Hi, our toy buyers want something between a cheap RC car and a drone, so let's do a WiFi spy tank: a small tracked rover that a child drives from a phone, with live video over the tank's own WiFi. It's for ages eight and up, indoors or on a dry patio. We plan 50,000 a year at the cheap end of the market, so cost counts in every choice.

It should do at least 0.25 m/s, turn on the spot on carpet and get over door strips 8 mm high. I want 40 minutes from a set of AA cells (up to 14.5 mm across and 50.5 mm long), alkaline or rechargeable, and a link of 50 m in the open. Standing still, it has to look from 15 degrees below level to 20 above. It also needs sound, headlights and a picture in the dark. It carries nothing else. Keep it within 190 mm long, 230 wide and 170 high, and under 800 g with cells. Children will lean on the middle of the top (200 N) and ram it into furniture: take 50 N straight back on the lamps, the camera surround or a front corner. They'll also hold the camera still while it tries to move, and nothing may break. Opening the battery compartment must need a tool and leave no small part loose, and a cell put in backwards must not connect.

We have our own injection moulding and assembly lines. Around us are the usual toy suppliers: toolmakers, stamping, die casting, turning, cold heading, springs, rubber, plating, printing, circuit boards, motors and packaging.

## Design

**Turning on carpet sets the width**

The hardest steady duty is turning on the spot, because the tracks scrub sideways. I estimate 650 g with cells, or 6.4 N. The bands have no rollers between their wheels, so the weight sits under four wheels, 41.5 mm ahead of and behind the middle. With a friction of 0.8, the scrub resists with 0.8 x 6.4 x 0.0415 = 0.21 N m.

I compare two layouts. A narrow body with the tracks hard against a row of cells gives about 120 mm between track centres. Each track must then pull 1.8 N, or 0.048 N m at the band's running radius of 27.2 mm. A wide, low body with 184 mm between tracks needs 1.15 N and 0.031 N m. I take the wide one. It is 205 mm overall, and its shell covers both tracks.

The supply comes next. Four rechargeable cells give 4.8 V, less than the 5 V rail and a 6 V motor need. Six give 7.2 V, or 9 V with alkaline cells. Stacked in two layers they would lift the electronics by another cell's height, so they lie side by side in a bay 91 mm wide, open to the underside. The main board sits higher up and partly over them, the camera in the nose and the drives behind the bay.

**From 10,000 rpm to a toy's pace**

A 130-size brushed motor is the cheap choice, but it runs at about 10,000 rpm under load. A worm would slow it in one step. At roughly 40% efficiency, though, 0.7 mN m at the motor becomes 0.7 x 94.5 x 0.4 = 26 mN m, short of the 31 needed. Four spur stages of 92% each give 47 mN m continuously and 0.24 N m at the 1 A limit.

The ratio is 42/12 x (42/14)³ = 94.5. At 107 rpm the 40-tooth wheel, with a running pitch of 4.27 mm, moves the track at 0.30 m/s. Behind the motor's pinion, all the gears sit on two centres 14 mm apart, a steel pin and the wheel axle, so one compound gear serves three times per side. The gears are acetal, module 0.5. At stall the last mesh carries 0.24 / 0.0105 = 23 N. Over 3.5 mm of face, with a form factor of 0.3, that is 23 / (3.5 x 0.5 x 0.3) = 44 MPa. Acetal yields at about 60, so the teeth should take it for the half second before the controller stops a motor that draws over 0.6 A; repeated stalls are to be tested.

Gear case and lid are acetal too, so the steel drive axles run in them without bushes. A hand on the middle of the top puts 50 N on each wheel, 11.5 mm outside the boss. The idler axle is weakest at its 3.5 mm seat: 50 x 11.5 / 4.2 mm³ = 137 MPa, under half the 300 MPa or so at which cold-drawn C10C yields. The axles are headed from wire, not turned, which suits 200,000 a year.

The tracks are moulded rubber loops, stretched 2.5% over their wheels. I estimate 3.5 N in each run. A run would go slack at a pull of 7 N, but the floor only takes 0.8 x 3.2 = 2.6 N a side, so I leave out a tensioner. Each wheel is split. The wheel carries the teeth and outer rim, and a ribbed drum glued behind it forms the inner rim. Both then leave plain two-part moulds, where a one-piece groove would need slides all round.

**A head that may be held still**

A fixed wide lens would spread the same 480 picture lines over 35 degrees more view. I tilt the camera instead, in a small head on two trunnions, from 20 degrees down to 25 up. Even 45 g lying 10 mm off the axis needs only 4.4 mN m. A micro gear motor with a 1:2 gear pair has far more: it stalls at 0.25 N m, which is 0.5 N m at the head. At the stops that would put 500 / 8.5 = 59 N on the tip of the stop arm, and about 70 MPa in its root, more than ABS stands.

Limit switches would protect the stops, but not against a child's fingers. So the tilt gear is held to the head only by a 17 N coil spring, and slips at about 0.023 N m. That leaves 23 / 8.5 = 2.7 N on the stop arm, or 3 MPa. The head then needs no sensor. An infrared lamp sits above the lens, and two white lamps sit in pods on the nose.

**Hull, shell and what they trap**

At this volume moulds pay for themselves, so the body is ABS with 2.4 mm walls, parted 46 mm above the floor. The seam runs through the middle of the lamp pods, whose ears drop into slots in the hull and are shut in by the shell. A 2.5 mm tongue along nose and tail, with ribs behind it, passes a knock on a front corner into both halves. Six screws come up from below, so none show on top. The belly is 10 mm up, and up to 18 mm the chin stays behind the tracks, so they meet a door strip first.

The battery door hooks in with three tabs and closes with one captive M3 screw in a brass insert, which outlasts a thread in plastic. Each plus contact is a rigid dimple set 0.5 mm behind ribs. A cell's pip reaches it, but the flat end of a reversed cell doesn't. The contacts are stamped steel strip, nickel plated, with coil springs for the minus poles.

**Current, leads and radio**

Running current is about 0.5 A, with 2.3 A for a moment when both motors stall. The battery passes a 1.5 A resettable fuse and a slide switch that cuts every drive. Its plugs are rated 3 A, the others 2 A or less. The 5 V converter has a diode and 470 µF of its own, to carry the video through short dips.

A hidden antenna would be neater. I buy an 84 mm whip, because it stands clear of motors and cells and the height allows it. The head's leads have slack on the side away from the tilt gears, and moulded forks keep the leads that pass near the seam out of it.

**Order of assembly and service**

Insert, contacts and microphone go into the hull first. The closed gearboxes drop into notches from above, followed by the switch board, the camera unit, the main board and the pods. Each track is laid round its two wheels, the drums are glued on, and the set is pressed onto the drive axle. The headed idler axle then goes through its wheel into the hull. The shell stands on the hull's tail while its two plugs are pushed in, then closes. Cells and door come last.

For service, six screws free the shell. A hole in the drum lets a driver reach the gearbox's rear screw. Drums and caps are glued, so a track isn't a user's spare part.

**The brief, line by line**

- Size: met, at 166 x 205 x 153 mm, including the 1.3 mm by which the stretched tracks lift it.
- Mass: 650 g is an estimate, to be weighed.
- Speed: met by calculation, 0.30 m/s with 6 V at the motors; on nearly empty cells it is to be tested.
- Turning: by calculation 0.031 N m needed against 0.047; on carpet it is to be tested.
- Door strips: the 10 mm belly clears 8 mm; the climb is to be tested.
- Running time: 0.5 A for 40 minutes is 0.33 Ah, modest for an AA cell, which usually gives over 1 Ah at that current; to be tested.
- Live video and driving by phone: the WiFi module is fitted; the app isn't shown, and has to be specified.
- 50 m link: to be tested.
- View: met, 20 degrees down and 25 up.
- Sound, headlights, night picture: fitted; quality to be tested.
- 200 N on the middle: the axles hold by calculation; shell, hull and gear lids are to be tested.
- 50 N knocks: to be tested.
- Held camera: the clutch slips by calculation; its friction is to be tested.
- Battery access and reversed cells: met.
- Cells of 14.5 x 50.5 mm: met, with a 15 mm pitch, 14.8 mm of height and 52.6 mm between the end ribs.
- Cost: not costed; moulds, bought parts and assembly need quotes.

The weak spots stay open. All 200 N over one wheel would put about 550 MPa in its axle and bend it; the buyer must say whether that counts, and if so the axles must grow, the 3.5 mm seats to 4.5 (257 MPa). Nothing takes up a track that grows slack with age; if ageing brings a run under 1.3 N, it needs a tensioner. The axle bearings have no seals against grit, and need felt washers if patio runs wear them. With no encoders, straight running depends on two matched motors, which must be paired by speed.

design.py (build123d, millimetres) builds the pieces and their assembly, and ends with product, the parts list, where each made piece names the folder of its shop programs. Its other words: bodies: what moves as one, the first standing still; joins: how the copies of a body hold; joints: a tree, each at 0 in the pose drawn; stops: copies that meet at the end of a range; couples: gears, screws, belts and cables; rolls: how it runs on the floor; cables: drawn only; order: each copy with the way it comes from, and how far; show: about six seconds of the product at work; along: threaded on before the wire is fixed; yearly: how many are made in a year; spec: the ratings, loads, sizes and flows of such a product; turn: leaves its place by turning; drives: what moves each axis; tools: tool points with their payload. Part 1 of 3:

FILE: design.py
"""WiFi camera tank: two tracks under one white shell, and a tilting camera in the nose. The nose points to -x."""
import math
from bisect import bisect
from functools import cache

from build123d import *


# ---- Skin
HALF_WIDTH, SEAM, WALL = 102.5, 46, 2.4
SKIN_DRAFT, DRAFT, RIB_DRAFT = 1.5, 0.75, 0.6
EDGE_R = 2  # rolled edge of the wing tips
STATIONS = [0, 13, 23, 27, 31, 44, 66, 86, 104]  # from the centre line outward; the rows below are their control polygons (x, z)
NOSE = [-88, -88, -87, -84, -83, -82, -81, -80, -79]
TAIL = [68, 68, 68, 68, 68, 69, 72, 75, 76]
CROWN = [
    [(-86, 68), (-77, 89), (-40, 97), (5, 91), (42, 83), (65, 77), (67, 63)],
    [(-86, 67), (-77, 87), (-40, 95), (5, 89), (42, 82), (65, 77), (67, 63)],
    [(-85, 65), (-75, 82), (-40, 89), (5, 85), (42, 80), (66, 76), (67, 62)],
    [(-80, 62), (-68, 75), (-40, 84), (5, 81), (42, 75), (63, 69), (67, 58)],
    [(-79, 61), (-67, 73), (-40, 80), (5, 78), (42, 73), (62, 67), (67, 57)],
    [(-78, 60), (-66, 72), (-40, 78), (5, 76), (42, 72), (62, 67), (68, 57)],
    [(-77, 60), (-65, 70), (-40, 74), (5, 72), (42, 71), (62, 67), (70, 57)],
    [(-76, 59), (-64, 68), (-40, 70), (5, 71), (42, 70), (63, 67), (71, 57)],
    [(-75, 59), (-63, 66), (-40, 68), (5, 69), (42, 70), (64, 67), (72, 57)]]
BELLY = [  # below the chin and the fenders; up to 18 high the chin lies behind the tracks, so that they meet a sill first
    [(-87, 26), (-69, 23), (-59.5, 4), (0, 0), (52, 4), (64, 15), (67, 30)],
    [(-87, 28), (-69, 23), (-59.5, 4), (0, 0), (52, 4), (64, 15), (67, 30)],
    [(-82, 32), (-69, 22), (-58.5, 4), (0, 0), (52, 4), (64, 15), (67, 30)],
    [(-80, 32), (-69, 21), (-57.5, 4), (0, 0), (52, 4), (64, 15), (67, 30)],
    [(-80, 32), (-69, 20), (-57, 4), (0, 0), (52, 4), (64, 15), (67, 30)],
    [(-79, 32), (-69, 20), (-57, 4), (0, 0), (53, 4), (65, 15), (68, 30)],
    [(-78, 32), (-69, 20), (-57, 4), (0, 0), (55, 4), (68, 15), (72, 30)],
    [(-78, 32), (-72, 18), (-57, 4), (0, 0), (57, 4), (70, 15), (75, 30)],
    [(-77, 32), (-72, 18), (-57, 4), (0, 0), (59, 4), (72, 15), (76, 30)]]
ARCH, ARCH_R = [(-73.5, 30), (-67, 59.5), (64, 59.5), (72, 30)], (17, 18)  # wheel arch in the wing tip
FLOOR, TUB, FENDER = 10, 72, 34  # the hull's underside, its half width, the lower edge of its fenders
FENDER_FLANGE = (-69.7, -72.2)  # how far back the flange in each front fender reaches, beside the drum and beside the track
LIP_H, LIP_FROM, LIP_TO, LIP_PLAY = 2.5, (27, 6), 99.8, 0.15  # the hull's tongue along the seam: its height, its start at nose and tail, its end
LIP_DEPTH, LIP_RIBS = (1.25, 2.3), (33, 81, 90, 97)  # its two faces under the skin, and the shell's ribs behind it
TOWERS, TOWER_TOP, TOWER_D, TOWER_BORE = [(x, s * y) for x, y in ((-63.5, 38), (-54, 61), (50, 36)) for s in (-1, 1)], 56.5, 8.8, 5.6
BOSS_TIP = TOWER_TOP - 1.5  # the shell's bosses enter the towers

# ---- Screws for plastics: pilot, clearance hole, boss
SMALL, SMALL_PILOT, SMALL_CLEAR, SMALL_BOSS = 2.2, 1.75, 2.4, 4.6
LARGE, LARGE_PILOT, LARGE_CLEAR, LARGE_BOSS = 2.6, 2.1, 2.9, 5.6

# ---- Trim
TEARDROP = [(11.5, 0), (10.5, 6.5), (7, 11), (1, 13), (-12, 11.8), (-25, 9), (-32, 5.6), (-35, 0)]
TEARDROP_PROUD, TEARDROP_BASE, TEARDROP_SCREWS, TEARDROP_TAB, TRIM_WALL = 0.7, 79, [(-39.5, 0), (16, 0)], 6, 1.6
STATUS_LAMPS, STATUS_SEAT, STATUS_DISH = [(19, -9.5), (19, 9.5)], 82.8, (5.5, 0.9)  # each lies in a dish: ball radius, depth
ANTENNA_AT, ANTENNA_SEAT, ANTENNA_WELL = (5, 51.5), 68, 9.6
ANTENNA_D, ANTENNA_TIP_D, ANTENNA_TAPER, ANTENNA_L = 8, 4.8, (40, 72), 84
ANTENNA_GROOVE = 0.3  # where its cap begins
ANTENNA_STUD, ANTENNA_STUD_L, ANTENNA_NUT = 6, 11, 7
NOZZLE_X, NOZZLE_Z, NOZZLE_R, NOZZLE_L, NOZZLE_FLUTES = 68.2, 55.5, (12.5, 9.5), 9, 12
NOZZLE_PLATE = (25.6, 32, 1.1)  # high, wide, thick
NOZZLE_SEAT, NOZZLE_PAD, NOZZLE_PEG = 67.2, 64.6, 6
POD_X, POD_Y, POD_R, POD_TIP_R, POD_CONE, POD_L = -86, 57.5, 11.5, 8.8, 4.5, 12
POD_LAMP, POD_EAR, POD_EAR_SPAN, POD_EAR_H = 8.6, 2.8, 31, 3.5
LAMP_BORE, STATUS_BORE = 5.2, 3.2  # for LEDs of 5 and 3 mm, with room for glue

# ---- Wheels and tracks; a wheel's z runs outward from the middle of its track
WHEELBASE, AXLE_Z, TRACK_Y, TRACK_W = 83, 28, 92, 10
TREAD, BAND, COG, COGS = 0.8, 2.6, 2, 40  # cross ribs, band, inner teeth; teeth on a wheel
TRACK_COGS = 79  # evenly spaced; on the stretched band they have the pitch of the wheels' teeth
BAND_R = AXLE_Z - TREAD - BAND
# The band, 70 Shore A, is stretched 2.5% over the wheels and pulls with 3.5 N a run, so it stays taut under twice the pull that the floor can take.
TRACK_STRETCH = 1.3  # it is drawn as moulded, and the wheels' teeth stand this far into it
WHEEL_R, BARREL_R, ROOT_R, GROOVE = 27, 22.3, BAND_R + TRACK_STRETCH - COG - 0.2, 5.3
RIM_FACE, HUB_FACE, SPOKE_BACK, HUB_WAIST, HUB_END, HUB_R = 7.3, 8.6, -1.5, -4, -11.1, 4.1
SPOKES, SPOKE_W, SPOKE_SLOT, WINDOW_R = 5, (7.4, 4.4), (2.8, 1.2), 24.8
FRONT_SPOKE, REAR_SPOKE = 58.5, 27  # where the wheels stand, in mesh with the track
DRUM_W, DRUM_RIBS, DRUM_SPIGOT, DRUM_WEB, DRUM_HOLE = 13.7, 40, 3, (-4, -6), 6
CAP_D, CAP_SEAT, CAP_H, GLUE_GAP, HEAD_SEAT = 7.4, 5.9, 3.3, 0.15, 3.6
AXLE_D, KNURL_D, JOURNAL_D, AXLE_LAND, PLAY, END_PLAY = 4, 3.5, 3, 7, 0.15, 0.4
PRESS = 0.05  # knurls are plain here; their crests stand 0.1 higher all round and bite in
AXLE_BOSS_D, AXLE_BOSS_Y, IDLER_KNURL, IDLER_HEAD = 8, TRACK_Y + HUB_END - END_PLAY, 9, (5.8, 1.5)

# ---- Track drive, 94.5:1 in four stages; its z runs outward from the joint of case and lid
MODULE, SHIFT, BACKLASH = 0.5, 0.3, 0.1
MOTOR_TEETH, SMALL_TEETH, LARGE_TEETH = 12, 14, 42
WHEEL_FACE, GEAR_L, PINION_L, OUTPUT_FACE = 3, 7.2, 5, 3.6
WEB_SINK, GATE_D, GATE_STUB = 0.6, 1.2, 0.45  # a gear's web is sunk on both sides, and the stubs of its three gates stay under the face
COMPOUND_WEB, OUTPUT_WEB, TILT_WEB = (4.6, 8), (3.8, 7.8), (5.6, 9.2)  # inner and outer radius
PINION_HUB, PINION_END = 4.4, 1.2  # a pinion's bore is blind, and stops on the shaft's end
PIN_X = -MODULE * (SMALL_TEETH + LARGE_TEETH) / 2
MOTOR_X = PIN_X - MODULE * (MOTOR_TEETH + LARGE_TEETH) / 2
GEAR_Z, OUTPUT_Z, PINION_Z, PIN_Z, PIN_L = (-15.4, -11.7, -8), -4.3, -15.6, -18.2, 20
CASE_DEPTH, CASE_WALL, CASE_R, LID, LID_PAD = 16.2, 1.6, 2.6, 1.8, 4.2
CASE_CORNERS = [(-34.9, -10.9), (10.9, -10.9), (10.9, 10.9), (-34.9, 10.9)]
CASE_EARS, MOTOR_Z = [(-40.5, 0), (16.5, 0)], -17.4
SIDE_Y = TUB - (FENDER - AXLE_Z) * math.tan(math.radians(DRAFT))  # the hull's side at the axles
CASE_Y = SIDE_Y - WALL - LID_PAD
MOTOR_D, MOTOR_FLATS, MOTOR_L, MOTOR_TABS, MOTOR_SHAFT, MOTOR_SHAFT_L = 20.1, 15.1, 25, 6.6, 2, 9.5  # 130 motor

# ---- Camera; its pieces are built about the tilt axis
PIVOT = (-61, 0, 58)
TILT = (-20, 25)  # down, up
SOCKET_MOUTH, SOCKET_TOP, SOCKET_BOTTOM, SOCKET_W, SOCKET_R = -28, 27, -27.7, 37, (17, 15)
SOCKET_RIM = [(-26.5, -29), (-27.4, -14), (-25.8, 2), (-22.2, 14), (-16.6, 23), (-9.5, 29)]  # side view, x and z
SOCKET_FUNNEL = [(SOCKET_MOUTH, 1), (-20, 1.1), (-18.5, 1.7), (1, 2.05)]  # x and depth of its inside, which has a step behind the rim
HEAD_R, HEAD_W, HEAD_FRONT, HEAD_BACK, HEAD_WALL, BARREL_X = 24, 31, -10, 8, 1.6, -17
LENS_Z, LENS_R, NIGHT_AT, NIGHT_R = -3, 9, (-5.5, 11), 6.5
CAMERA_SCREW_Y, CAMERA_BOARD, CAMERA_BARREL, HEAD_EXIT = 10, (25, 14, 1), 8, (-1.5, 15)
TRUNNION_D, TRUNNION_Y, SPIGOT_D = 7, 23, 5.2
SPRING_WIRE, SPRING_D, SPRING_COILS, SPRING_FREE, SPRING_FITTED, SPRING_SEAT = 0.8, 7.8, 2, 7.6, 4.8, 2  # 17 N, so the tilt gear slips at 0.023 N m
STOP_ARM, STOP_THICK, STOP_W = 9, 3, 2.5
LUG_Y, LUG_Z, LOW_LUG, FLANGE, COLLAR = 20, 15.5, (22.5, -16.5), 2, 7.5
TILT_TEETH, TILT_PINION_TEETH, TILT_FACE, PINION_COLLAR = 48, 24, 3, 1.2
TILT_MOTOR_X = MODULE * (TILT_TEETH + TILT_PINION_TEETH) / 2
CHEEK_Y, CHEEK, TILT_SCREW_Z, TILT_SHAFT, TILT_SHAFT_L = 18, 1.4, 4.5, 3, 10  # seat of an N20 gear motor
TILT_PINION_Z = TRUNNION_Y - CHEEK_Y - 0.7 - PINION_COLLAR  # from the motor's face
TILT_MOTOR_HOLES = [(0, 4.2), (-TILT_SCREW_Z, 1.8), (TILT_SCREW_Z, 1.8)]
FOOT_X, FOOT_Y, FOOT_Z, FOOT = 29, 24.5, -23, 2

# ---- Battery bay for six AA cells (IEC LR6)
CELL_D, CELL_L, CELL_PITCH, CELL_Z = 14.3, 50.3, 15, 19.7
CELL_YS = [(k - 2.5) * CELL_PITCH for k in range(6)]
BAY_X, BAY_L, BAY_W, BAY_TOP, BAY_WALL = -26.6, 56.6, 91, 27.2, 1.8
STRIP, CONTACT_H, CONTACT_SLOT, BITE = 0.4, 14, 0.9, 0.04  # a contact's barbs bite into its slot, and two crush ribs press it to the wall
DIMPLE_D, DIMPLE_H = 3.5, 1.1  # the rigid plus contact
POLE_GAP, BAY_RIB = 6.2, STRIP + DIMPLE_H + 0.5  # the ribs stand 0.5 before the dimple: a pip of 5.5 x 1 reaches it, the flat end of a reversed cell doesn't
COIL_WIRE, COIL_D, COIL_TURNS, COIL_FREE = 0.5, 4.9, 3, 7.8  # well within the 7 mm minus terminal; 8.5 N on a cell of 50.3 and 5.7 N on the shortest, of 49.2
COIL_FITTED = BAY_L - CELL_L - DIMPLE_H - 2 * STRIP
COLLAR_D, COLLAR_H = COIL_D - 2 * COIL_WIRE + 0.3, 1  # the spring's closed end, coiled to +-0.15, is pressed on this collar over a tapered mandrel
TAG_W, TAG_H, TAG_HOLE = 3, 7, 1.4
TAG_EYE = CONTACT_H / 2 + TAG_H - 1.6
DOOR, DOOR_L, DOOR_W, DOOR_GAP, DOOR_NECK = WALL, BAY_L + 3.6, 96, 0.25, (22, 11.5)
DOOR_TABS, TAB_W, TAB_LAP, TAB_THICK = [BAY_X + 18 * k for k in (-1, 0, 1)], 10, 5.5, 1.8  # a door that sags to the ground draws its tabs in by 3.2
DOOR_SCREW, DOOR_CUP, DOOR_WEB, NAIL_NOTCH = (BAY_X, 53.5), 4.2, 1.6, (10, 3)
DOOR_THREAD, DOOR_PITCH, DOOR_WAIST, DOOR_SCREW_L, INSERT_L = 3, 0.5, 2.2, 10, 4  # captive M3 screw: it is run through the door's thread once, and then its waist lies there
INSERT_TOP = FLOOR + DOOR_CUP - DOOR_WEB + DOOR_SCREW_L

# ---- Electrics
BOARD, BOARD_AT, BOARD_L, BOARD_W, BOARD_HOLES = 1.6, (5, 0, 44), 55, 80, [(x, y) for x in (-23, 23) for y in (-35, 35)]
PH = dict(pitch=2, hole=0.75, wide=4.5, ends=3.9, high=6, mated=8)  # JST PH, 2 A
XH = dict(pitch=2.5, hole=1, wide=5.75, ends=4.9, high=7, mated=9.8)  # JST XH, 3 A
SOCKETS = {"left lamp": (-23, -26, 2, PH), "microphone": (-23, -17, 2, PH), "tilt": (-23, -8, 2, PH), "night lamp": (-23, 8, 2, PH), "right lamp": (-23, 26, 2, PH),
           "left motor": (23, -24, 2, PH), "right motor": (23, 24, 2, PH), "power": (23, -9, 3, XH), "status": (23, 9, 4, PH)}  # x, y, ways, series
BOARD_R, PIN_HOLE, SWITCH_HOLE = 2, 1, 1.6
RADIO_AT, RADIO, RADIO_LIFT = (-6, 19), (21, 35, 1), 2.5
RADIO_PINS = [((k - 1.5) * 2.54, y) for y in (-15.5, 15.5) for k in range(4)]
CAMERA_SOCKET, COAX_SOCKET = (-8.5, -8), (7.5, 13)  # on the radio module
DISH_L, DISH_W, DISH_DEPTH = 18, 21, 2  # switch and button lie in a finger dish, 0.6 and more above the belly
PANEL_AT, PANEL_L, PANEL_W, PANEL_HOLES = (43, 0, 22.6), 30, 38, [(0, -15), (0, 15)]
PANEL_SOCKETS = {"battery": (-11, 0, 2, XH), "link": (10.5, 0, 3, XH)}
SWITCH_AT, SWITCH_PINS, SWITCH_TRAVEL = (0, -5.5), [(-4.7, 0), (0, 0), (4.7, 0)], 4
RESET_AT, RESET_PINS = (0, 6), [(x, y) for x in (-3.25, 3.25) for y in (-2.25, 2.25)]
MIC_AT, BOOT_D, BOOT_H, SOUND_HOLE = (-18, -61), 8, 4.5, 3.5
FORK, FORK_DEPTH = 1.4, 5  # blades whose slots grip the leads; each: the slot's end, the way of the lead, the width of each slot
ROOF_FORKS = {"left lamp": ((-42, -40, 37), 0, [1.6]), "right lamp": ((-42, 40, 37), 0, [1.6]), "microphone": ((-28, -43, 34), 90, [1.6]), "head": ((-28, -2.5, 61), 0, [1.6, 1.6]),
              "plus": ((-6, -21, 32), 90, [1.3]), "minus": ((-6, 21, 32), 90, [1.3])}
FLOOR_FORKS = {"left motor": ((24, -13, 30), 0, [2]), "right motor": ((24, 13, 30), 0, [2])}
SHELL_FORKS = {"left status": ((32, -9.5, 74), 0, [1.6]), "right status": ((32, 9.5, 74), 0, [1.6]), "antenna": ((-6, 39, 64), 90, [1.15])}

UP = (Align.CENTER, Align.CENTER, Align.MIN)
DOWN = (Align.CENTER, Align.CENTER, Align.MAX)
CUT, KEEP = Mode.SUBTRACT, Mode.INTERSECT


def slope(angle):
    return math.tan(math.radians(angle))


# ---- Features
def post(d, root, tip, draft=DRAFT, mode=Mode.ADD):
    """A round boss or core pin along z: d across at its tip, wider toward its root."""
    wide = d / 2 + abs(tip - root) * slope(draft)
    with Locations((0, 0, (root + tip) / 2)):
        if draft:
            Cone(*((wide, d / 2) if root < tip else (d / 2, wide)), abs(tip - root), mode=mode)
        else:
            Cylinder(d / 2, abs(tip - root), mode=mode)


def seat(d, mouth, floor):
    """A straight hole along z with a lead-in at its mouth."""
    post(d, mouth, floor, 0, CUT)
    post(d, mouth, mouth + math.copysign(0.3, floor - mouth), 45, CUT)


def pilot(d, mouth, floor):
    """A drafted hole for a thread-forming screw, d across half way down."""
    post(d - abs(floor - mouth) * slope(RIB_DRAFT), mouth, floor, RIB_DRAFT, CUT)
    post(d, mouth, mouth + math.copysign(0.3, floor - mouth), 45, CUT)


def rib(x, y, long, wide, root, tip, r=0, draft=RIB_DRAFT, mode=Mode.ADD):
    """A drafted rib, pad or pocket along z: long by wide at its tip, larger toward its root."""
    faces = []
    for z, grow in ((root, abs(tip - root) * slope(draft)), (tip, 0)):
        with BuildSketch(Plane(origin=(x, y, z))) as outline:
            RectangleRounded(long + 2 * grow, wide + 2 * grow, r + grow) if r else Rectangle(long + 2 * grow, wide + 2 * grow)
        faces.append(outline.sketch.face())
    loft(faces, ruled=True, mode=mode)


def turned(points, axis=Axis.Z, mode=Mode.ADD):
    """A body of revolution from (radius, place along the axis)."""
    plane = Plane.XZ if axis == Axis.Z else Plane.XY if axis == Axis.Y else Plane(origin=(0, 0, 0), x_dir=(0, 1, 0), z_dir=(0, 0, -1))
    with BuildSketch(plane) as profile:
        with BuildLine():
            Polyline(*points, close=True)
        make_face()
    revolve(profile.sketch, axis, mode=mode)


def outline(points):
    with BuildSketch() as shape:
        with BuildLine():
            Polyline(*points, close=True)
        make_face()
    return shape.sketch


def fork(at, turn, slots, root):
    """A ribbed blade that grows from the root; leads are pushed down its slots, which have a lead-in."""
    x, y, z = at
    way = math.copysign(1, z - root)
    tip = z + way * FORK_DEPTH
    with BuildPart() as blade:
        rib(0, 0, FORK, 5 * len(slots) + 2, root, tip)
        rib(0, 0, 5, 1.2, root, z - way)
        for k, wide in enumerate(slots):
            across = 5 * (k - (len(slots) - 1) / 2)
            rib(0, across, 4, wide, tip + way, z, mode=CUT)
            rib(0, across, 4, wide, tip + way, tip - way, draft=35, mode=CUT)
    return Location((x, y, 0), (0, 0, turn)) * blade.part


def along_x(at):
    return Location(at, (0, 90, 0))


def outward(side, at=(0, 0, 0)):
    """z turned to point out of the left (-1) or right (1) side."""
    return Location(at, (-90 * side, 0, 0))


# ---- The skin
def faired(points):
    """A control polygon smoothed into a cubic spline."""
    for _ in range(3):
        middles = [(a + b) / 2 for a, b in zip(points, points[1:])]
        corners = [points[0], *((a + b * 6 + c) / 8 for a, b, c in zip(points, points[1:], points[2:]))]
        points = [*(p for pair in zip(corners, middles) for p in pair), points[-1]]
    return points


@cache
def skin_net(side):
    lean, rows = slope(SKIN_DRAFT), []
    for k in range(1 - len(STATIONS), len(STATIONS)):
        y, nose, tail, middle = math.copysign(STATIONS[abs(k)], k), NOSE[abs(k)], TAIL[abs(k)], (CROWN if side > 0 else BELLY)[abs(k)]
        row = [(nose - 2 * lean, SEAM - 2 * side), (nose + 6 * lean, SEAM + 6 * side), *middle, (tail - 6 * lean, SEAM + 6 * side), (tail + 2 * lean, SEAM - 2 * side)]
        rows.append(faired([Vector(x, y, z) for x, z in row]))
    return list(zip(*(faired(list(column)) for column in zip(*rows))))


def skin_point(side, y, j, depth):
    """Point j, counted from the nose, of the section at y, at a depth under the surface."""
    net = skin_net(side)
    ys = [row[0].Y for row in net]

    def at(y, j):
        i, j = min(max(bisect(ys, y) - 1, 0), len(ys) - 2), min(max(j, 0), len(net[0]) - 1)
        return net[i][j] + (net[i + 1][j] - net[i][j]) * ((y - ys[i]) / (ys[i + 1] - ys[i]))

    normal = (at(y, j + 1) - at(y, j - 1)).cross(at(y + 2, j) - at(y - 2, j)).normalized() * side
    way = Vector(normal.X, 0, normal.Z)
    return at(y, j) - way * (depth / way.length ** 2)


@cache
def skin(side, depth):
    """The body above (1) or below (-1) the seam, lofted from tip to tip, at a depth under its surface."""
    sections = []
    for y in range(-STATIONS[-1], STATIONS[-1] + 1, 4):
        points = [skin_point(side, y, j, depth) for j in range(0, len(skin_net(side)[0]), 4)]
        sections.append(Wire([Edge.make_spline(points, parameters=list(range(len(points)))), Edge.make_line(points[-1], points[0])]))
    return Solid.make_loft(sections)


def seam_x(end, y, depth):
    """The seam of nose (-1) or tail (1), at a depth under the skin."""
    return skin_point(1, y, 0 if end < 0 else len(skin_net(1)[0]) - 1, depth).X - end * 2 * slope(SKIN_DRAFT)


def seam_strips(levels, longer=0):
    """Four strips along the seam, lofted through levels: height over the seam, and the depths of both faces under the skin."""
    with BuildPart() as strips:
        for end, start in zip((-1, 1), LIP_FROM):
            ys = [start - longer + (LIP_TO - start + 2 * longer) * k / 20 for k in range(21)]
            sections = []
            for high, *depths in levels:
                outer, inner = ([Vector(seam_x(end, y, depth), y, SEAM + high) for y in ys] for depth in depths)
                sides = [Edge.make_spline(points, parameters=list(range(len(ys)))) for points in (outer, inner[::-1])]
                sections.append(Face(Wire([sides[0], Edge.make_line(outer[-1], inner[-1]), sides[1], Edge.make_line(inner[0], outer[0])])))
            loft(sections, ruled=True)
        mirror(about=Plane.XZ)
    return strips.part


def wing_span(depth, start=SEAM):
    """All that lies between the drafted wing tips, above the seam."""
    half = lambda z: HALF_WIDTH - depth - (z - SEAM) * slope(SKIN_DRAFT)
    with BuildPart() as span:
        with BuildSketch(Plane.YZ):
            add(outline([(-half(start), start), (half(start), start), (half(100), 100), (-half(100), 100)]))
        extrude(amount=100, both=True)
    return span.part


def arch():
    """The wheel arches, through both wing tips."""
    with BuildPart() as arches:
        with BuildSketch(Plane.XZ.offset(HALF_WIDTH - 4)) as side:
            add(outline(ARCH))
            for corner, r in zip(ARCH[1:3], ARCH_R):
                fillet(side.vertices().sort_by_distance((*corner, 0))[0], r)
        extrude(amount=20)
        mirror(about=Plane.XZ)
    return arches.part


def socket_section(x, grow):
    """The camera socket seen from the nose; its sides lean in above and below the seam."""
    seam, half = SEAM - PIVOT[2], SOCKET_W / 2 + grow
    top, bottom = SOCKET_TOP + grow, SOCKET_BOTTOM - grow
    right = [(half - (seam - bottom) * slope(DRAFT), bottom), (half, seam), (half - (top - seam) * slope(DRAFT), top)]
    with BuildSketch(Plane.YZ.offset(x)) as section:
        add(outline([*right, *((-y, z) for y, z in right[::-1])]))
        fillet(section.vertices().group_by(Axis.Y)[-1], SOCKET_R[0] + grow)
        fillet(section.vertices().group_by(Axis.Y)[0], SOCKET_R[1] + grow)
    return section.sketch.face()


def nose_openings():
    """Notches along the seam for the camera socket and the two pods."""
    with BuildPart() as openings:
        with Locations(PIVOT):
            add(extrude(socket_section(SOCKET_MOUTH - 12, 0.4), 43, dir=(1, 0, 0), mode=Mode.PRIVATE))
        with Locations(*[along_x((POD_X, s * POD_Y, SEAM)) for s in (-1, 1)]):
            post(2 * POD_R + 0.3, -14, POD_L + 1, 0)
    return openings.part


# ---- Body
def make_shell():
    outer, inner, top = LIP_DEPTH[0] - LIP_PLAY, LIP_DEPTH[1] + LIP_PLAY, LIP_H + 0.2
    with BuildPart() as ribs:  # they stand behind the hull's tongue, so that a knock on a fender goes into the shell
        for s in (-1, 1):
            rib(0, s * (TUB - WALL / 2), 180, 1.1, 80, SEAM - 2)  # walls that shut the wheel wells
            for end in (-1, 1):
                for y in LIP_RIBS:
                    rib(seam_x(end, y, 2), s * y, 8.4, 1.3, 66, SEAM - 2)
        add(seam_strips([(-1, 0, inner + 0.9), (0.5, 0, inner), (top, 0, inner - 0.04)], 0.2), mode=CUT)
    with BuildPart() as room:
        add(skin(1, WALL))
        add(wing_span(WALL, SEAM - 1), mode=KEEP)
        add(seam_strips([(-0.5, outer - 0.01, WALL + 1), (top, outer + 0.07, WALL + 1)], 0.15))  # the rebate for the tongue
        add(ribs.part, mode=CUT)
        add([fork(*row, 85) for row in SHELL_FORKS.values()], mode=CUT)
        with Locations(*TOWERS):
            post(LARGE_BOSS, 90, BOSS_TIP, mode=CUT)
        with Locations(*TEARDROP_SCREWS):
            post(SMALL_BOSS, 99, TEARDROP_BASE + TRIM_WALL, mode=CUT)
        with Locations(*STATUS_LAMPS):
            post(5.6, 95, STATUS_SEAT, mode=CUT)
        with Locations(ANTENNA_AT):
            post(ANTENNA_WELL + 2 * TRIM_WALL, 80, ANTENNA_SEAT - WALL, mode=CUT)
        rib(NOZZLE_PAD + 5, 0, 10, 5.4, 80, NOZZLE_Z - NOZZLE_PEG - 2, draft=0, mode=CUT)  # seat of the nozzle's screw
    with BuildPart() as shell:
        add(skin(1, 0))
        add(wing_span(0), mode=KEEP)
        fillet([e for e in shell.edges() if abs(e.center().Y) > HALF_WIDTH - 2 and e.center().Z > SEAM + 1], EDGE_R)
        add(room.part, mode=CUT)
        add([arch(), nose_openings()], mode=CUT)
        extrude(teardrop_section(TEARDROP_BASE, 0.2), 30, dir=(0, 0, 1), mode=CUT)
        for (x, y), floor in zip([*TOWERS, *TEARDROP_SCREWS], (68.5, 68.5, 68.8, 68.8, 65.5, 65.5, 92, 86.4)):
            with Locations((x, y)):
                pilot(LARGE_PILOT, BOSS_TIP, floor) if y else pilot(SMALL_PILOT, TEARDROP_BASE + TRIM_WALL, floor)
        with Locations(*STATUS_LAMPS):
            seat(STATUS_BORE, STATUS_SEAT, 95)
        for at in STATUS_LAMPS:
            spot, normal = max(skin(1, 0).find_intersection_points(Axis((*at, 0), (0, 0, 1))), key=lambda hit: hit[0].Z)
            with Locations(spot + normal * (STATUS_DISH[0] - STATUS_DISH[1])):
                Sphere(STATUS_DISH[0], rotation=(90, 90, 0), mode=CUT)
        with Locations(ANTENNA_AT):
            post(ANTENNA_WELL - 0.2, 80, ANTENNA_SEAT, mode=CUT)
            post(ANTENNA_STUD + 0.3, ANTENNA_SEAT - 3, ANTENNA_SEAT + 1, 0, CUT)
        with Locations(along_x((0, 0, NOZZLE_Z))):
            post(LARGE_BOSS + 0.3, NOZZLE_X + 1, NOZZLE_SEAT, 0, CUT)
            post(LARGE_CLEAR, NOZZLE_X, NOZZLE_PAD - 1, 0, CUT)
            with Locations((NOZZLE_PEG, 0)):
                post(2.2, NOZZLE_X + 1, NOZZLE_PAD - 1, 0, CUT)
    return shell.part


def hull_side(z, depth=0):
    return TUB - depth - (FENDER - z) * slope(DRAFT)


def fender_tip(z, depth=0):
    return HALF_WIDTH - depth - (SEAM - z) * slope(SKIN_DRAFT)


def hull_rooms(depth, top):
    """The tub at a depth under its outside, and the two wheel wells, across the hull."""
    floor = FLOOR + depth
    with BuildPart() as rooms:
        with BuildSketch(Plane.YZ) as section:
            add(outline([(-hull_side(floor, depth), floor), (hull_side(floor, depth), floor), (hull_side(top, depth), top), (-hull_side(top, depth), top)]))
            fillet(section.vertices().group_by(Axis.Y)[0], 4 - depth)
            well = [(TUB, FENDER), (fender_tip(FENDER, WALL), FENDER), (fender_tip(top, WALL), top), (TUB - (top - FENDER) * slope(DRAFT), top)]
            for s in (-1, 1):
                add(outline([(s * y, z) for y, z in well][::s]))
        extrude(amount=100, both=True)
    return rooms.part


def plus_end(k):
    """The end of the bay, -1 or 1, to which the pip of cell k points."""
    return -1 if k % 2 else 1


def contact_places():
    """End of the bay, y and number of cells of each contact: five links, then plus and minus."""
    links = [(-plus_end(k), (CELL_YS[k] + CELL_YS[k + 1]) / 2, 2) for k in range(5)]
    return links + [(1, CELL_YS[0], 1), (1, CELL_YS[-1], 1)]


def contact_width(cells):
    return cells * CELL_PITCH - 2


def door_plate(grow, root, tip, mode=Mode.ADD):
    """The outline of the door's recess, with the neck for the screw, grown by that much."""
    rib(BAY_X, 0, DOOR_L + 2 * grow, DOOR_W + 2 * grow, root, tip, 1.5 + grow, mode=mode)
    rib(BAY_X, DOOR_W / 2, DOOR_NECK[0] + 2 * grow, 2 * (DOOR_NECK[1] + grow), root, tip, 4 + grow, mode=mode)


def nail_notch(grow, root, tip, mode=Mode.ADD):
    rib(BAY_X, DOOR_W / 2 + DOOR_NECK[1], NAIL_NOTCH[0] + 2 * grow, 2 * (NAIL_NOTCH[1] + grow), root, tip, 2 + grow, mode=mode)


def finger_dish(depth, mode=Mode.ADD):
    """The dish round switch and button, at a depth under its surface."""
    rib(*PANEL_AT[:2], DISH_L + depth, DISH_W + depth, FLOOR, FLOOR + DISH_DEPTH + depth, 3, 35, mode)


def battery_bay():
    """The room for cells, contacts and door, open to the underside."""
    slot_x, slot_top = (BAY_L - CONTACT_SLOT) / 2, CELL_Z + CONTACT_H / 2
    with BuildPart() as bay:
        rib(BAY_X, 0, BAY_L - 2 * BAY_RIB, BAY_W, FLOOR, BAY_TOP)
        for end, y, cells in contact_places():  # each contact lies in a slot behind ribs
            rib(BAY_X + end * slot_x, y, CONTACT_SLOT, contact_width(cells), FLOOR, slot_top)
            for s in (-1, 1):
                crush = BAY_X + end * (BAY_L / 2 - STRIP + BITE - 0.6), y + s * (contact_width(cells) / 2 - 1.4)
                rib(*crush, 1.2, 1.2, slot_top + 1, slot_top - 3, draft=0, mode=CUT)
                rib(*crush, 0.1, 0.1, slot_top - 3, slot_top - 6, draft=math.degrees(math.atan2(0.55, 3)), mode=CUT)
            if cells == 1:
                rib(BAY_X + end * slot_x, y, CONTACT_SLOT, TAG_W + 0.6, slot_top - 1, BAY_TOP + 3, draft=0)
        for k, y in enumerate(CELL_YS):
            for end in (-1, 1):
                rib(BAY_X + end * (slot_x - 1.5), y, 3, POLE_GAP, FLOOR, slot_top)
            for end, long, wide in ((plus_end(k), 1.2, 5), (plus_end(k), 5, 1.2), (-plus_end(k), 1.2, 5)):  # plus and minus, sunk in the roof
                rib(BAY_X + end * 21, y, long, wide, BAY_TOP - 1, BAY_TOP + 0.3, draft=0)
        for y in CELL_YS[1:]:
            rib(BAY_X, y - CELL_PITCH / 2, 36, 1.2, BAY_TOP + 1, BAY_TOP - 4, mode=CUT)  # ribs between the cells
        door_plate(0, FLOOR - 1, FLOOR + DOOR)
        nail_notch(0, FLOOR - 1, FLOOR + DOOR)
        with Locations(DOOR_SCREW):
            post(9.9, FLOOR - 1, FLOOR + DOOR_CUP, 2)
        for x in DOOR_TABS:
            rib(x, 2 - DOOR_W / 2, TAB_W + 0.6, 4, FLOOR - 1, FLOOR + WALL + TAB_THICK + 1, draft=0)
    return bay.part


def board_posts():
    return [(BOARD_AT[0] + x, BOARD_AT[1] + y) for x, y in BOARD_HOLES]


def on_panel(at):
    return PANEL_AT[0] + at[0], PANEL_AT[1] + at[1]


def make_hull():
    feet = [(PIVOT[0] + FOOT_X, s * FOOT_Y) for s in (-1, 1)]
    inside, roof = FLOOR + WALL, BAY_TOP + BAY_WALL
    with BuildPart() as fittings:  # all that stands in the tub
        rib(BAY_X, 0, BAY_L + 2 * BAY_WALL, BAY_W + 2 * BAY_WALL, FLOOR, roof, 2)
        door_plate(BAY_WALL, FLOOR, FLOOR + DOOR + BAY_WALL)
        nail_notch(BAY_WALL, FLOOR, FLOOR + DOOR + BAY_WALL)
        for x in DOOR_TABS:
            rib(x, -2 - DOOR_W / 2, TAB_W + 0.6, 4, FLOOR + 5, inside, draft=0, mode=CUT)
        with Locations(DOOR_SCREW):
            post(13.4, FLOOR, FLOOR + DOOR_CUP + BAY_WALL)
            post(8, FLOOR, INSERT_TOP)
        finger_dish(WALL)
        with Locations(*feet):
            post(SMALL_BOSS, roof - 1, PIVOT[2] + FOOT_Z)
        with Locations(*board_posts()[:2]):
            post(SMALL_BOSS, roof - 1, BOARD_AT[2])
        with Locations(*board_posts()[2:]):
            post(5.4, FLOOR, BOARD_AT[2])
        with Locations(*map(on_panel, PANEL_HOLES)):
            post(SMALL_BOSS, FLOOR, PANEL_AT[2])
        with Locations(MIC_AT):
            post(BOOT_D + 2.6, FLOOR, inside + BOOT_H)
        with Locations(*TOWERS):
            post(TOWER_D, FLOOR, TOWER_TOP)
        for s in (-1, 1):
            rib(POD_X + 9.5, s * (POD_Y - POD_EAR_SPAN / 2 + 1.8), 13, 1.3, FLOOR, SEAM)  # holds the pod's inner ear
            rib(-WHEELBASE / 2, s * (TUB - 3), 1.3, 5, FLOOR, SEAM - 2)  # backs the idler's boss
            with BuildSketch(Plane.XY.offset(FENDER - 1)):  # the front fender's flange
                flange = [(NOSE[0], TUB - 1), (FENDER_FLANGE[0], TUB - 1), (FENDER_FLANGE[0], TRACK_Y - 14), (FENDER_FLANGE[1], TRACK_Y - 7), (FENDER_FLANGE[1], HALF_WIDTH), (NOSE[0], HALF_WIDTH)]
                add(outline([(x, s * y) for x, y in flange][::s]))
            extrude(amount=WALL + 1)
    with BuildPart() as room:
        add(skin(-1, WALL))
        add(hull_rooms(WALL, SEAM + 1), mode=KEEP)
        add(fittings.part, mode=CUT)
    with BuildPart() as hull:
        with BuildSketch(Plane.YZ) as section:
            right = [(hull_side(FLOOR), FLOOR), (TUB, FENDER), (fender_tip(FENDER), FENDER), (HALF_WIDTH, SEAM)]
            add(outline([*right, *((-y, z) for y, z in right[::-1])]))
            fillet(section.vertices().group_by(Axis.Y)[0], 4)
        extrude(amount=100, both=True)
        add(skin(-1, 0), mode=KEEP)
        fillet([e for e in hull.edges() if abs(e.center().Y) > HALF_WIDTH - 2 and FENDER + 1 < e.center().Z < SEAM - 1], EDGE_R)
        add(room.part, mode=CUT)
        add(seam_strips([(0, *LIP_DEPTH), (LIP_H, LIP_DEPTH[0] + 0.06, LIP_DEPTH[1] - 0.04)]))  # the tongue
        add([fork(*row, root - 0.5) for table, root in ((ROOF_FORKS, roof), (FLOOR_FORKS, inside)) for row in table.values()])
        with Locations(*TOWERS):
            post(TOWER_D, SEAM, TOWER_TOP)
            post(LARGE_BOSS + 0.2, TOWER_TOP, BOSS_TIP, 5, CUT)
            post(LARGE_CLEAR, BOSS_TIP, BOSS_TIP - WALL, 0, CUT)
            post(TOWER_BORE, FLOOR - 1, BOSS_TIP - WALL, mode=CUT)
        add([arch(), nose_openings(), battery_bay()], mode=CUT)
        with Locations(DOOR_SCREW):
            post(DOOR_THREAD + 0.3, FLOOR + DOOR_CUP, INSERT_TOP - INSERT_L, mode=CUT)  # room for the screw's thread once it is undone
            post(DOOR_THREAD + 0.3, FLOOR + DOOR_CUP, FLOOR + DOOR_CUP + 0.5, 45, CUT)
            seat(DOOR_THREAD + 1, INSERT_TOP, INSERT_TOP - INSERT_L)
        with Locations(*feet):
            pilot(SMALL_PILOT, PIVOT[2] + FOOT_Z, roof - 0.3)
        with Locations(*board_posts()[:2]):
            pilot(SMALL_PILOT, BOARD_AT[2], BOARD_AT[2] - 7)
            post(2.2, BAY_TOP, BOARD_AT[2] - 8.5, mode=CUT)
        with Locations(*board_posts()[2:]):
            pilot(SMALL_PILOT, BOARD_AT[2], BOARD_AT[2] - 7)
            post(2.6, FLOOR, BOARD_AT[2] - 8.5, mode=CUT)
        with Locations(*map(on_panel, PANEL_HOLES)):
            pilot(SMALL_PILOT, PANEL_AT[2], inside + 1.5)
        with Locations(MIC_AT):
            post(BOOT_D - 0.2, inside + BOOT_H, inside, mode=CUT)
            post(SOUND_HOLE, FLOOR, inside, 20, CUT)
        finger_dish(0, CUT)
        rib(*on_panel(SWITCH_AT), 5 + SWITCH_TRAVEL, 4, FLOOR + DISH_DEPTH, inside + DISH_DEPTH, 0.8, 10, CUT)
        with Locations(on_panel(RESET_AT)):
            post(4.3, FLOOR + DISH_DEPTH, inside + DISH_DEPTH, 10, CUT)
        for s in (-1, 1):
            rib(POD_X + POD_L - POD_EAR / 2, s * POD_Y, POD_EAR + 0.2, POD_EAR_SPAN + 2, SEAM + 1, SEAM - POD_EAR_H - 0.1, mode=CUT)
            rib(WHEELBASE / 2, s * (TUB - 1), AXLE_BOSS_D + 0.3, 6, SEAM + 1, AXLE_Z, mode=CUT)  # the drive drops into this notch
            with Locations(outward(s, (WHEELBASE / 2, 0, AXLE_Z))):
                post(AXLE_BOSS_D + 0.3, TUB - 4, TUB + 2, 0, CUT)
                with Locations(*CASE_EARS):
                    post(LARGE_CLEAR, TUB - 3, TUB + 1, 0, CUT)
            with Locations(outward(s, (-WHEELBASE / 2, 0, AXLE_Z))):
                post(AXLE_BOSS_D, TUB - 1, AXLE_BOSS_Y)
                add(gussets(TUB - 1, AXLE_BOSS_Y - 1))
                seat(KNURL_D - PRESS, AXLE_BOSS_Y, AXLE_BOSS_Y - IDLER_KNURL - 0.3)
    return hull.part


def gussets(root, tip):
    """Four webs round an axle boss."""
    with BuildPart() as webs:
        rib(0, 0, 24, 1.2, root, tip)
        rib(0, 0, 1.2, 24, root, tip)
        post(AXLE_BOSS_D - 1, root, tip, 35, KEEP)
    return webs.part


def make_battery_door():
    ledge = WALL + DOOR_GAP
    with BuildPart() as door:
        door_plate(-DOOR_GAP, 0, DOOR)
        rib(BAY_X, DOOR_W / 2 + DOOR_NECK[1], NAIL_NOTCH[0] - 2, 2.5, DOOR + 1, DOOR / 2, mode=CUT)  # a nail hooks under this edge
        with Locations(DOOR_SCREW):
            post(9.4, 0, DOOR_CUP, 2)
            post(6.2, 0, DOOR_CUP - DOOR_WEB, 2, CUT)
            post(DOOR_THREAD, DOOR_CUP - DOOR_WEB, DOOR_CUP, 0, CUT)  # tapped
        for x in DOOR_TABS:  # tabs that hook over the hull's floor
            rib(x, (2.6 + DOOR_GAP - DOOR_W) / 2, TAB_W, 2.6 - DOOR_GAP, DOOR, ledge, draft=0)
            rib(x, (2.6 - TAB_LAP - DOOR_W) / 2, TAB_W, 2.6 + TAB_LAP, ledge, ledge + TAB_THICK, draft=0)
        for y in CELL_YS[1:]:  # ribs between the cells
            rib(BAY_X, y - CELL_PITCH / 2, BAY_L - 8, 1.3, DOOR, DOOR + 3.2)
    return door.part


def teardrop_section(z, grow):
    (rear, _), (front, _), half = TEARDROP[0], TEARDROP[-1], max(y for _, y in TEARDROP)
    middle, stretch = (rear + front) / 2, 1 + 2 * grow / (rear - front)
    points = [(middle + (x - middle) * stretch, y * (1 + grow / half)) for x, y in TEARDROP]
    with BuildSketch(Plane.XY.offset(z)) as section:
        with BuildLine():
            Spline(*points, *((x, -y) for x, y in points[-2:0:-1]), periodic=True)
        make_face()
    return section.sketch.face()


def teardrop_body(depth, start):
    """The teardrop at a depth under its outside; it follows the crown of the hump."""
    with BuildPart() as body:
        loft([teardrop_section(start, 0.1 - depth), teardrop_section(start + 20, -0.2 - depth)], ruled=True)
        add(skin(1, depth - TEARDROP_PROUD), mode=KEEP)
    return body.part


def make_teardrop():
    with BuildPart() as teardrop:
        add(teardrop_body(0, TEARDROP_BASE))
        with BuildSketch(Plane.XY.offset(TEARDROP_BASE)):  # tabs
            SlotCenterPoint(((TEARDROP_SCREWS[0][0] + TEARDROP_SCREWS[1][0]) / 2, 0), TEARDROP_SCREWS[1], TEARDROP_TAB)
            with Locations(*TEARDROP_SCREWS):
                Circle(SMALL_CLEAR / 2, mode=CUT)
        extrude(amount=TRIM_WALL)
        add(teardrop_body(TRIM_WALL, TEARDROP_BASE - 1), mode=CUT)
    return teardrop.part


def make_nozzle():
    """The plated exhaust: a fluted cone with a sunk end."""
    (base, tip), foot = NOZZLE_R, NOZZLE_SEAT - NOZZLE_X
    with BuildPart() as nozzle:
        turned([(0, 8.8), (1.2, 8.5), (2.8, 7), (tip - 2.2, 7), (tip - 1.5, NOZZLE_L), (tip, NOZZLE_L), (base, 1), (base, 0), (base - 1.9, 0), (base - 4, 5.4),
                (LARGE_BOSS / 2 + 0.1, 5.4), (LARGE_BOSS / 2, foot), (0, foot)])
        with PolarLocations(0, NOZZLE_FLUTES, 180 / NOZZLE_FLUTES):
            with Locations(Location((base + 0.5, 0, 1), (0, -math.degrees(math.atan2(base - tip, NOZZLE_L - 1)), 0))):
                Cylinder(0.9, 30, mode=CUT)
        with BuildSketch():  # its base plate
            RectangleRounded(*NOZZLE_PLATE[:2], 6)
            Circle(base - 1.5, mode=CUT)
        extrude(amount=NOZZLE_PLATE[2])
        pilot(LARGE_PILOT, foot, 6.5)
        with Locations((NOZZLE_PEG, 0)):
            post(2, 6, foot - 1.2)
    return nozzle.part


def make_pod():
    """A lamp pod: a cone with a sunk reflector; it points to +z, and +y is up."""
    rim = POD_TIP_R - 1.5
    with BuildPart() as pod:
        turned([(LAMP_BORE / 2, -POD_LAMP), (LAMP_BORE / 2, -4), (rim, 0), (POD_TIP_R - 0.3, 0), (POD_TIP_R + 0.2, -0.3), (POD_R - 0.1, -POD_CONE), (POD_R + 0.05, -POD_L),
                (POD_R - TRIM_WALL + 0.05, -POD_L), (POD_R - TRIM_WALL - 0.1, -POD_CONE - 0.6), (rim + 0.7, -1.9), (rim - 0.3, -1.9), (4.1, -4.6), (4, -POD_LAMP)])
        fillet(pod.edges().filter_by(GeomType.CIRCLE).filter_by_position(Axis.Z, -POD_CONE - 0.1, -POD_CONE + 0.1), 2)
        for s in (-1, 1):  # ears
            rib(s * (POD_EAR_SPAN / 2 - 2.5), -POD_EAR_H / 2 - 0.05, 5, POD_EAR_H - 0.1, -POD_L, POD_EAR - POD_L, draft=0)
    return pod.part


# ---- Running gear
def wheel(bore, pressed):
    with BuildSketch() as openings:
        Circle(WINDOW_R)
        with PolarLocations(0, SPOKES):
            add(outline([(0, -SPOKE_W[0] / 2), (WHEEL_R, -SPOKE_W[1] / 2), (WHEEL_R, SPOKE_W[1] / 2), (0, SPOKE_W[0] / 2)]), mode=CUT)
        fillet(openings.vertices(), 2)
    with BuildSketch() as slot:
        add(outline([(6, -SPOKE_SLOT[0] / 2), (WINDOW_R, -SPOKE_SLOT[1] / 2), (WINDOW_R, SPOKE_SLOT[1] / 2), (6, SPOKE_SLOT[0] / 2)]))
        fillet(slot.vertices().group_by(Axis.X)[0], 1.2)
    with BuildPart() as windows:
        for face in (*openings.faces(), *(slot.face().rotate(Axis.Z, k * 360 / SPOKES) for k in range(SPOKES))):
            extrude(Pos(0, 0, HUB_FACE) * face, HUB_FACE - SPOKE_BACK + 0.5, dir=(0, 0, -1), taper=RIB_DRAFT)
        turned([(0, -3), (BARREL_R - 0.2, -3), (BARREL_R - 0.05, GROOVE + 0.5), (WINDOW_R + 1.2, HUB_FACE), (WINDOW_R + 1.2, 10), (0, 10)], mode=KEEP)
    with BuildPart() as tooth:
        sections = [Pos(0, 0, z) * outline([(ROOT_R - 0.5, -1.3 - g), (BAND_R + TRACK_STRETCH + g, -0.7 - g), (BAND_R + TRACK_STRETCH + g, 0.7 + g), (ROOT_R - 0.5, 1.3 + g)]).face()
                    for z, g in ((-GROOVE, -0.06), (GROOVE, 0.06))]
        loft(sections, ruled=True)
    with BuildPart() as part:
        spigot = -GROOVE - DRUM_SPIGOT
        turned([(0, HUB_END), (HUB_R, HUB_END), (HUB_R + 0.15, SPOKE_BACK), (BARREL_R - 0.1, SPOKE_BACK), (BARREL_R + 0.05, spigot), (ROOT_R - 0.35, spigot), (ROOT_R - 0.1, spigot + 0.3),
                (ROOT_R - 0.1, -GROOVE), (ROOT_R + 0.1, GROOVE), (WHEEL_R, GROOVE), (WHEEL_R - 0.05, RIM_FACE - 0.6), (WHEEL_R - 0.6, RIM_FACE), (5, HUB_FACE), (0, HUB_FACE)])
        add(windows.part, mode=CUT)
        with PolarLocations(0, COGS, 180 / COGS):
            add(tooth.part)
        post(CAP_D, HUB_FACE, CAP_SEAT, RIB_DRAFT, CUT)
        post(CAP_D, HUB_FACE, HUB_FACE - 0.3, 45, CUT)
        post(IDLER_HEAD[0] + 0.4, CAP_SEAT, HEAD_SEAT, mode=CUT)
        post(bore, HUB_END, HUB_WAIST, RIB_DRAFT, CUT)
        post(bore, HEAD_SEAT, HUB_WAIST, 0 if pressed else RIB_DRAFT, CUT)
        post(bore, HUB_END, HUB_END + 0.5, 45, CUT)
    return part.part


def make_drive_wheel():
    return wheel(KNURL_D - PRESS, True)


def make_idler_wheel():
    return wheel(AXLE_D + PLAY, False)


def make_drum():
    """The ribbed inner half of a wheel; its end is the track's inner flange."""
    lean = DRUM_W * slope(DRAFT)
    with BuildPart() as drum:
        turned([(ROOT_R + 0.3, 0), (WHEEL_R, 0), (WHEEL_R - lean, -DRUM_W), (ROOT_R + lean, -DRUM_W), (ROOT_R, DRUM_WEB[1]),
                (HUB_R + 0.6, DRUM_WEB[1]), (HUB_R + 0.6, DRUM_WEB[0]), (ROOT_R - 0.2, DRUM_WEB[0]), (ROOT_R, -DRUM_SPIGOT), (ROOT_R, -0.3)])
        with BuildPart(mode=Mode.PRIVATE) as groove:
            rib(WHEEL_R + 0.3, 0, 2, 1.8, -DRUM_W, -5)
        with PolarLocations(0, DRUM_RIBS):
            add(groove.part, mode=CUT)
        with Locations(CASE_EARS[1]):  # a driver reaches the gearbox's rear screw through it
            post(DRUM_HOLE, *DRUM_WEB, mode=CUT)
    return drum.part


def make_hub_cap():
    with BuildPart() as cap:
        r = (CAP_D - GLUE_GAP) / 2
        turned([(0, CAP_H), (r - 0.04, CAP_H), (r, 0), (r - 1.2, 0), (r - 1.25, CAP_H - 1.4), (0, CAP_H - 1.4)])
        fillet(cap.edges().group_by(Axis.Z)[-1], 0.5)
    return cap.part


def make_track():
    wrap, places = math.pi * (BAND_R + BAND / 2), []
    pitch = 2 * (wrap + WHEELBASE) / TRACK_COGS
    for k in range(TRACK_COGS):  # along the middle of the band, from its rear end
        halves, way = divmod(wrap / 2 + k * pitch, wrap + WHEELBASE)
        bent = min(way, wrap)
        places.append(Rot(0, 0, 180 * halves) * Pos(WHEELBASE / 2 - (way - bent), 0) * Rot(0, 0, 180 * bent / wrap - 90))
    with BuildPart() as track:
        with BuildSketch():
            SlotCenterToCenter(WHEELBASE, 2 * (BAND_R + BAND))
            SlotCenterToCenter(WHEELBASE, 2 * BAND_R, mode=CUT)
            with Locations(*places):  # a tooth inside, a cross rib outside
                add(outline([(BAND_R - COG, -0.55), (BAND_R + 0.4, -1.1), (AXLE_Z, -0.9), (AXLE_Z, 0.9), (BAND_R + 0.4, 1.1), (BAND_R - COG, 0.55)]))
        extrude(amount=TRACK_W / 2, both=True)
    return track.part


def idler_axle_profile():
    shank, (head, high) = TRACK_Y + HEAD_SEAT + 0.1 - AXLE_BOSS_Y, IDLER_HEAD
    return [(0, -IDLER_KNURL), (KNURL_D / 2 - 0.4, -IDLER_KNURL), (KNURL_D / 2, 0.4 - IDLER_KNURL), (KNURL_D / 2, 0), (AXLE_D / 2, 0.15), (AXLE_D / 2, shank),
            (head / 2, shank), (head / 2, shank + high - 0.3), (head / 2 - 0.3, shank + high), (0, shank + high)]


def make_idler_axle():  # knurled where it is pressed into the hull
    with BuildPart() as axle:
        turned(idler_axle_profile())
    return axle.part


def drive_axle_profile():
    hub, end = TRACK_Y + HUB_END - CASE_Y, TRACK_Y + HEAD_SEAT - 0.6 - CASE_Y
    start = PIN_Z - 1
    return [(0, start), (JOURNAL_D / 2 - 0.3, start), (JOURNAL_D / 2, start + 0.3), (JOURNAL_D / 2, OUTPUT_Z), (KNURL_D / 2, OUTPUT_Z + 0.4), (KNURL_D / 2, -0.4), (AXLE_D / 2, -0.2),
            (AXLE_D / 2, hub), (KNURL_D / 2, hub + 0.25), (KNURL_D / 2, end - 0.4), (KNURL_D / 2 - 0.4, end), (0, end)]


def make_drive_axle():  # knurled under the output gear and the wheel
    with BuildPart() as axle:
        turned(drive_axle_profile())
    return axle.part

# ---- Gears and their case
@cache
def teeth(count, shift):
    """Involute teeth of 20 degrees, one of them on +x."""
    pitch, pressure = MODULE * count / 2, math.radians(20)
    base, root, tip = pitch * math.cos(pressure), pitch - MODULE * (1.25 - shift), pitch + MODULE * (1 + shift)
    involute = lambda a: math.tan(a) - a
    thick = MODULE * (math.pi / 2 + 2 * shift * math.tan(pressure)) - BACKLASH / 2
    half = lambda r: thick / (2 * pitch) + involute(pressure) - involute(math.acos(min(base / r, 1)))
    flank = [root, (root + tip) / 2, tip] if root > base else [root, pitch, tip]
    with BuildSketch() as gear:
        with BuildLine():
            for k in range(count):
                at = lambda r, side, k=k: (r * math.cos(a := 2 * math.pi * k / count + side * half(r)), r * math.sin(a))
                ThreePointArc(*(at(r, -1) for r in flank))
                Line(at(tip, -1), at(tip, 1))
                ThreePointArc(*(at(r, 1) for r in flank[::-1]))
                Line(at(root, 1), at(root, -1, k + 1))
        make_face()
    return gear.sketch


def gates(web):
    return PolarLocations(sum(web) / 2, 3)


def sink_web(web, face):
    """Cores a gear's web from both sides, and leaves the stubs of its gates."""
    inner, outer = web
    for z, floor in ((0, WEB_SINK), (face, face - WEB_SINK)):
        turned([(inner, z), (inner + 0.1, floor), (outer - 0.1, floor), (outer, z)], mode=CUT)
    with gates(web):
        post(GATE_D, WEB_SINK, WEB_SINK - GATE_STUB, 5)


def make_motor_pinion():
    deep = MOTOR_Z + MOTOR_SHAFT_L - PINION_Z
    with BuildPart() as pinion:
        extrude(teeth(MOTOR_TEETH, SHIFT), PINION_L, dir=(0, 0, 1))
        post(PINION_HUB, PINION_L, deep + PINION_END)
        seat(MOTOR_SHAFT - PRESS, 0, deep)
    return pinion.part


def make_compound_gear():
    with BuildPart() as gear:
        extrude(teeth(LARGE_TEETH, -SHIFT), WHEEL_FACE, dir=(0, 0, 1))
        extrude(teeth(SMALL_TEETH, SHIFT), GEAR_L, dir=(0, 0, 1))
        sink_web(COMPOUND_WEB, WHEEL_FACE)
        seat(JOURNAL_D + PLAY, 0, GEAR_L)
    return gear.part


def make_output_gear():
    with BuildPart() as gear:
        extrude(teeth(LARGE_TEETH, -SHIFT), OUTPUT_FACE, dir=(0, 0, 1))
        sink_web(OUTPUT_WEB, OUTPUT_FACE)
        post(7, OUTPUT_FACE, -OUTPUT_Z - 0.2, 0)
        seat(KNURL_D - PRESS, -OUTPUT_Z - 0.2, 0)
    return gear.part


def case_box(depth, root, tip, mode=Mode.ADD):
    """The gear chamber at a depth under its outside."""
    (x0, y0), _, (x1, y1), _ = CASE_CORNERS
    r = CASE_R - depth + tip * slope(RIB_DRAFT) * (tip < 0)
    rib((x0 + x1) / 2, 0, x1 - x0 + 2 * r, y1 - y0 + 2 * r, root, tip, r, mode=mode)


def motor_pocket(grow, root, tip, mode=Mode.ADD):
    """The can of the 130 motor, grown by that much at the tip."""
    sections = []
    for z, more in ((root, grow + abs(tip - root) * slope(RIB_DRAFT)), (tip, grow)):
        with BuildSketch(Plane(origin=(MOTOR_X, 0, z))) as section:
            Circle(MOTOR_D / 2 + more)
            Rectangle(MOTOR_FLATS + 2 * more, 2 * MOTOR_D, mode=KEEP)
        sections.append(section.sketch.face())
    loft(sections, ruled=True, mode=mode)


def make_gear_case():
    back, floor = MOTOR_Z - MOTOR_L, -CASE_DEPTH
    with BuildPart() as room:
        case_box(CASE_WALL, 1, floor)
        with Locations(*CASE_CORNERS):
            post(SMALL_BOSS, floor - 1, 1, RIB_DRAFT, CUT)
        with Locations((PIN_X, 0)):
            post(5, floor - 1, GEAR_Z[0] - 0.1, mode=CUT)
        post(5.4, floor - 1, GEAR_Z[1] - 0.1, mode=CUT)
        motor_pocket(0.1, floor, back)
        for s in (-1, 1):  # ribs that centre the motor
            with BuildSketch(Plane.YZ.offset(MOTOR_X + s * (MOTOR_FLATS / 2 + 0.53))):
                add(outline([(-0.6, back), (0.6, back), (0.3, MOTOR_Z), (-0.3, MOTOR_Z)]))
            extrude(amount=0.5, both=True, mode=CUT)
        rib(MOTOR_X, 0, 7, 16, back + 1, back - 3, 1, 0)  # window for the terminals
    with BuildPart() as case:
        case_box(0, 0, floor - CASE_WALL)
        motor_pocket(CASE_WALL, floor - CASE_WALL + 0.5, back - CASE_WALL)
        rib(PIN_X - 2, 0, 10, 6, floor - 1, PIN_Z - 1.8, 2.9)
        post(6, floor - 1, PIN_Z - 2.8)
        for x, y in CASE_EARS:
            rib(x - math.copysign(1.5, x), y, LARGE_BOSS + 3, LARGE_BOSS, 0, -8, LARGE_BOSS / 2 - 0.1)
        add(room.part, mode=CUT)
        with Locations(*CASE_CORNERS):
            pilot(SMALL_PILOT, 0, -6)
            post(1.9, floor - CASE_WALL, -7.6, mode=CUT)
        with Locations(*CASE_EARS):
            pilot(LARGE_PILOT, 0, -8)
        with Locations((PIN_X, 0)):
            seat(JOURNAL_D + 0.03, GEAR_Z[0] - 0.1, PIN_Z)
        post(JOURNAL_D + PLAY, PIN_Z + 2, PIN_Z - 1.2, 0, CUT)
        post(JOURNAL_D + PLAY, GEAR_Z[1] - 0.1, PIN_Z + 2, RIB_DRAFT, CUT)
        post(JOURNAL_D + PLAY, GEAR_Z[1] - 0.1, GEAR_Z[1] - 0.4, 45, CUT)
    return case.part


def make_gear_lid():
    with BuildPart() as lid:
        case_box(0, 0, LID)
        for x, y in CASE_EARS:
            rib(x - math.copysign(1.5, x), y, LARGE_BOSS + 3, LARGE_BOSS, 0, LID, LARGE_BOSS / 2 - 0.1)
        with Locations(*CASE_EARS):
            post(LARGE_BOSS - 0.2, LID, LID_PAD)
            post(LARGE_CLEAR, LID_PAD, 0, mode=CUT)
        post(AXLE_BOSS_D - 0.3, LID, AXLE_BOSS_Y - CASE_Y)
        for s in (-1, 1):  # ribs that brace the boss, and bear on the hull's side under the wheel's load
            rib(s * 3.3, 0, 1.4, 25, LID, LID_PAD - 0.2)
        seat(AXLE_D + PLAY, AXLE_BOSS_Y - CASE_Y, 0)
        post(AXLE_D + 0.3, 0, AXLE_BOSS_Y - CASE_Y - AXLE_LAND, mode=CUT)
        with Locations((PIN_X, 0)):
            post(6, LID, PIN_Z + PIN_L + 1.8)
            post(5, 0, GEAR_Z[2] + GEAR_L + 0.2)
            seat(JOURNAL_D + 0.03, GEAR_Z[2] + GEAR_L + 0.2, PIN_Z + PIN_L + 0.2)
        with Locations(*CASE_CORNERS[::2]):
            post(SMALL_CLEAR, 0, LID, 0, CUT)
        with Locations(*CASE_CORNERS[1::2]):
            post(SMALL_PILOT - 0.15, 0, -2.5, 1)
        for s in (-1, 1):  # fingers that keep the motor down
            rib(MOTOR_X - 1, s * 6.8, 5, 1.4, 0, MOTOR_Z + 0.05)
    return lid.part


# ---- Camera
def socket_room():
    return loft([socket_section(x, -depth) for x, depth in SOCKET_FUNNEL], ruled=True, mode=Mode.PRIVATE)


def socket_flange(start, end):
    """The flange by which socket and bracket meet, with half of each tilt bearing."""
    with BuildPart() as flange:
        with BuildSketch(Plane.YZ.offset(start)):
            RectangleRounded(2 * (LUG_Y + 2.5), 2 * (LUG_Z + 2.5), 2.5)
            with Locations((0, LOW_LUG[1])):
                SlotCenterToCenter(2 * LOW_LUG[0], 5)
        extrude(amount=end - start)
        with BuildSketch(Plane.XZ):
            Circle(TRUNNION_D / 2 + 1.8)
            Rectangle(20, 20, align=(Align.MIN if end > 0 else Align.MAX, Align.CENTER), mode=KEEP)
        extrude(amount=LUG_Y + 2.3, both=True)
    return flange.part


def lugs():
    return [(s * y, z) for s in (-1, 1) for y, z in (LOW_LUG, (LUG_Y, LUG_Z))]
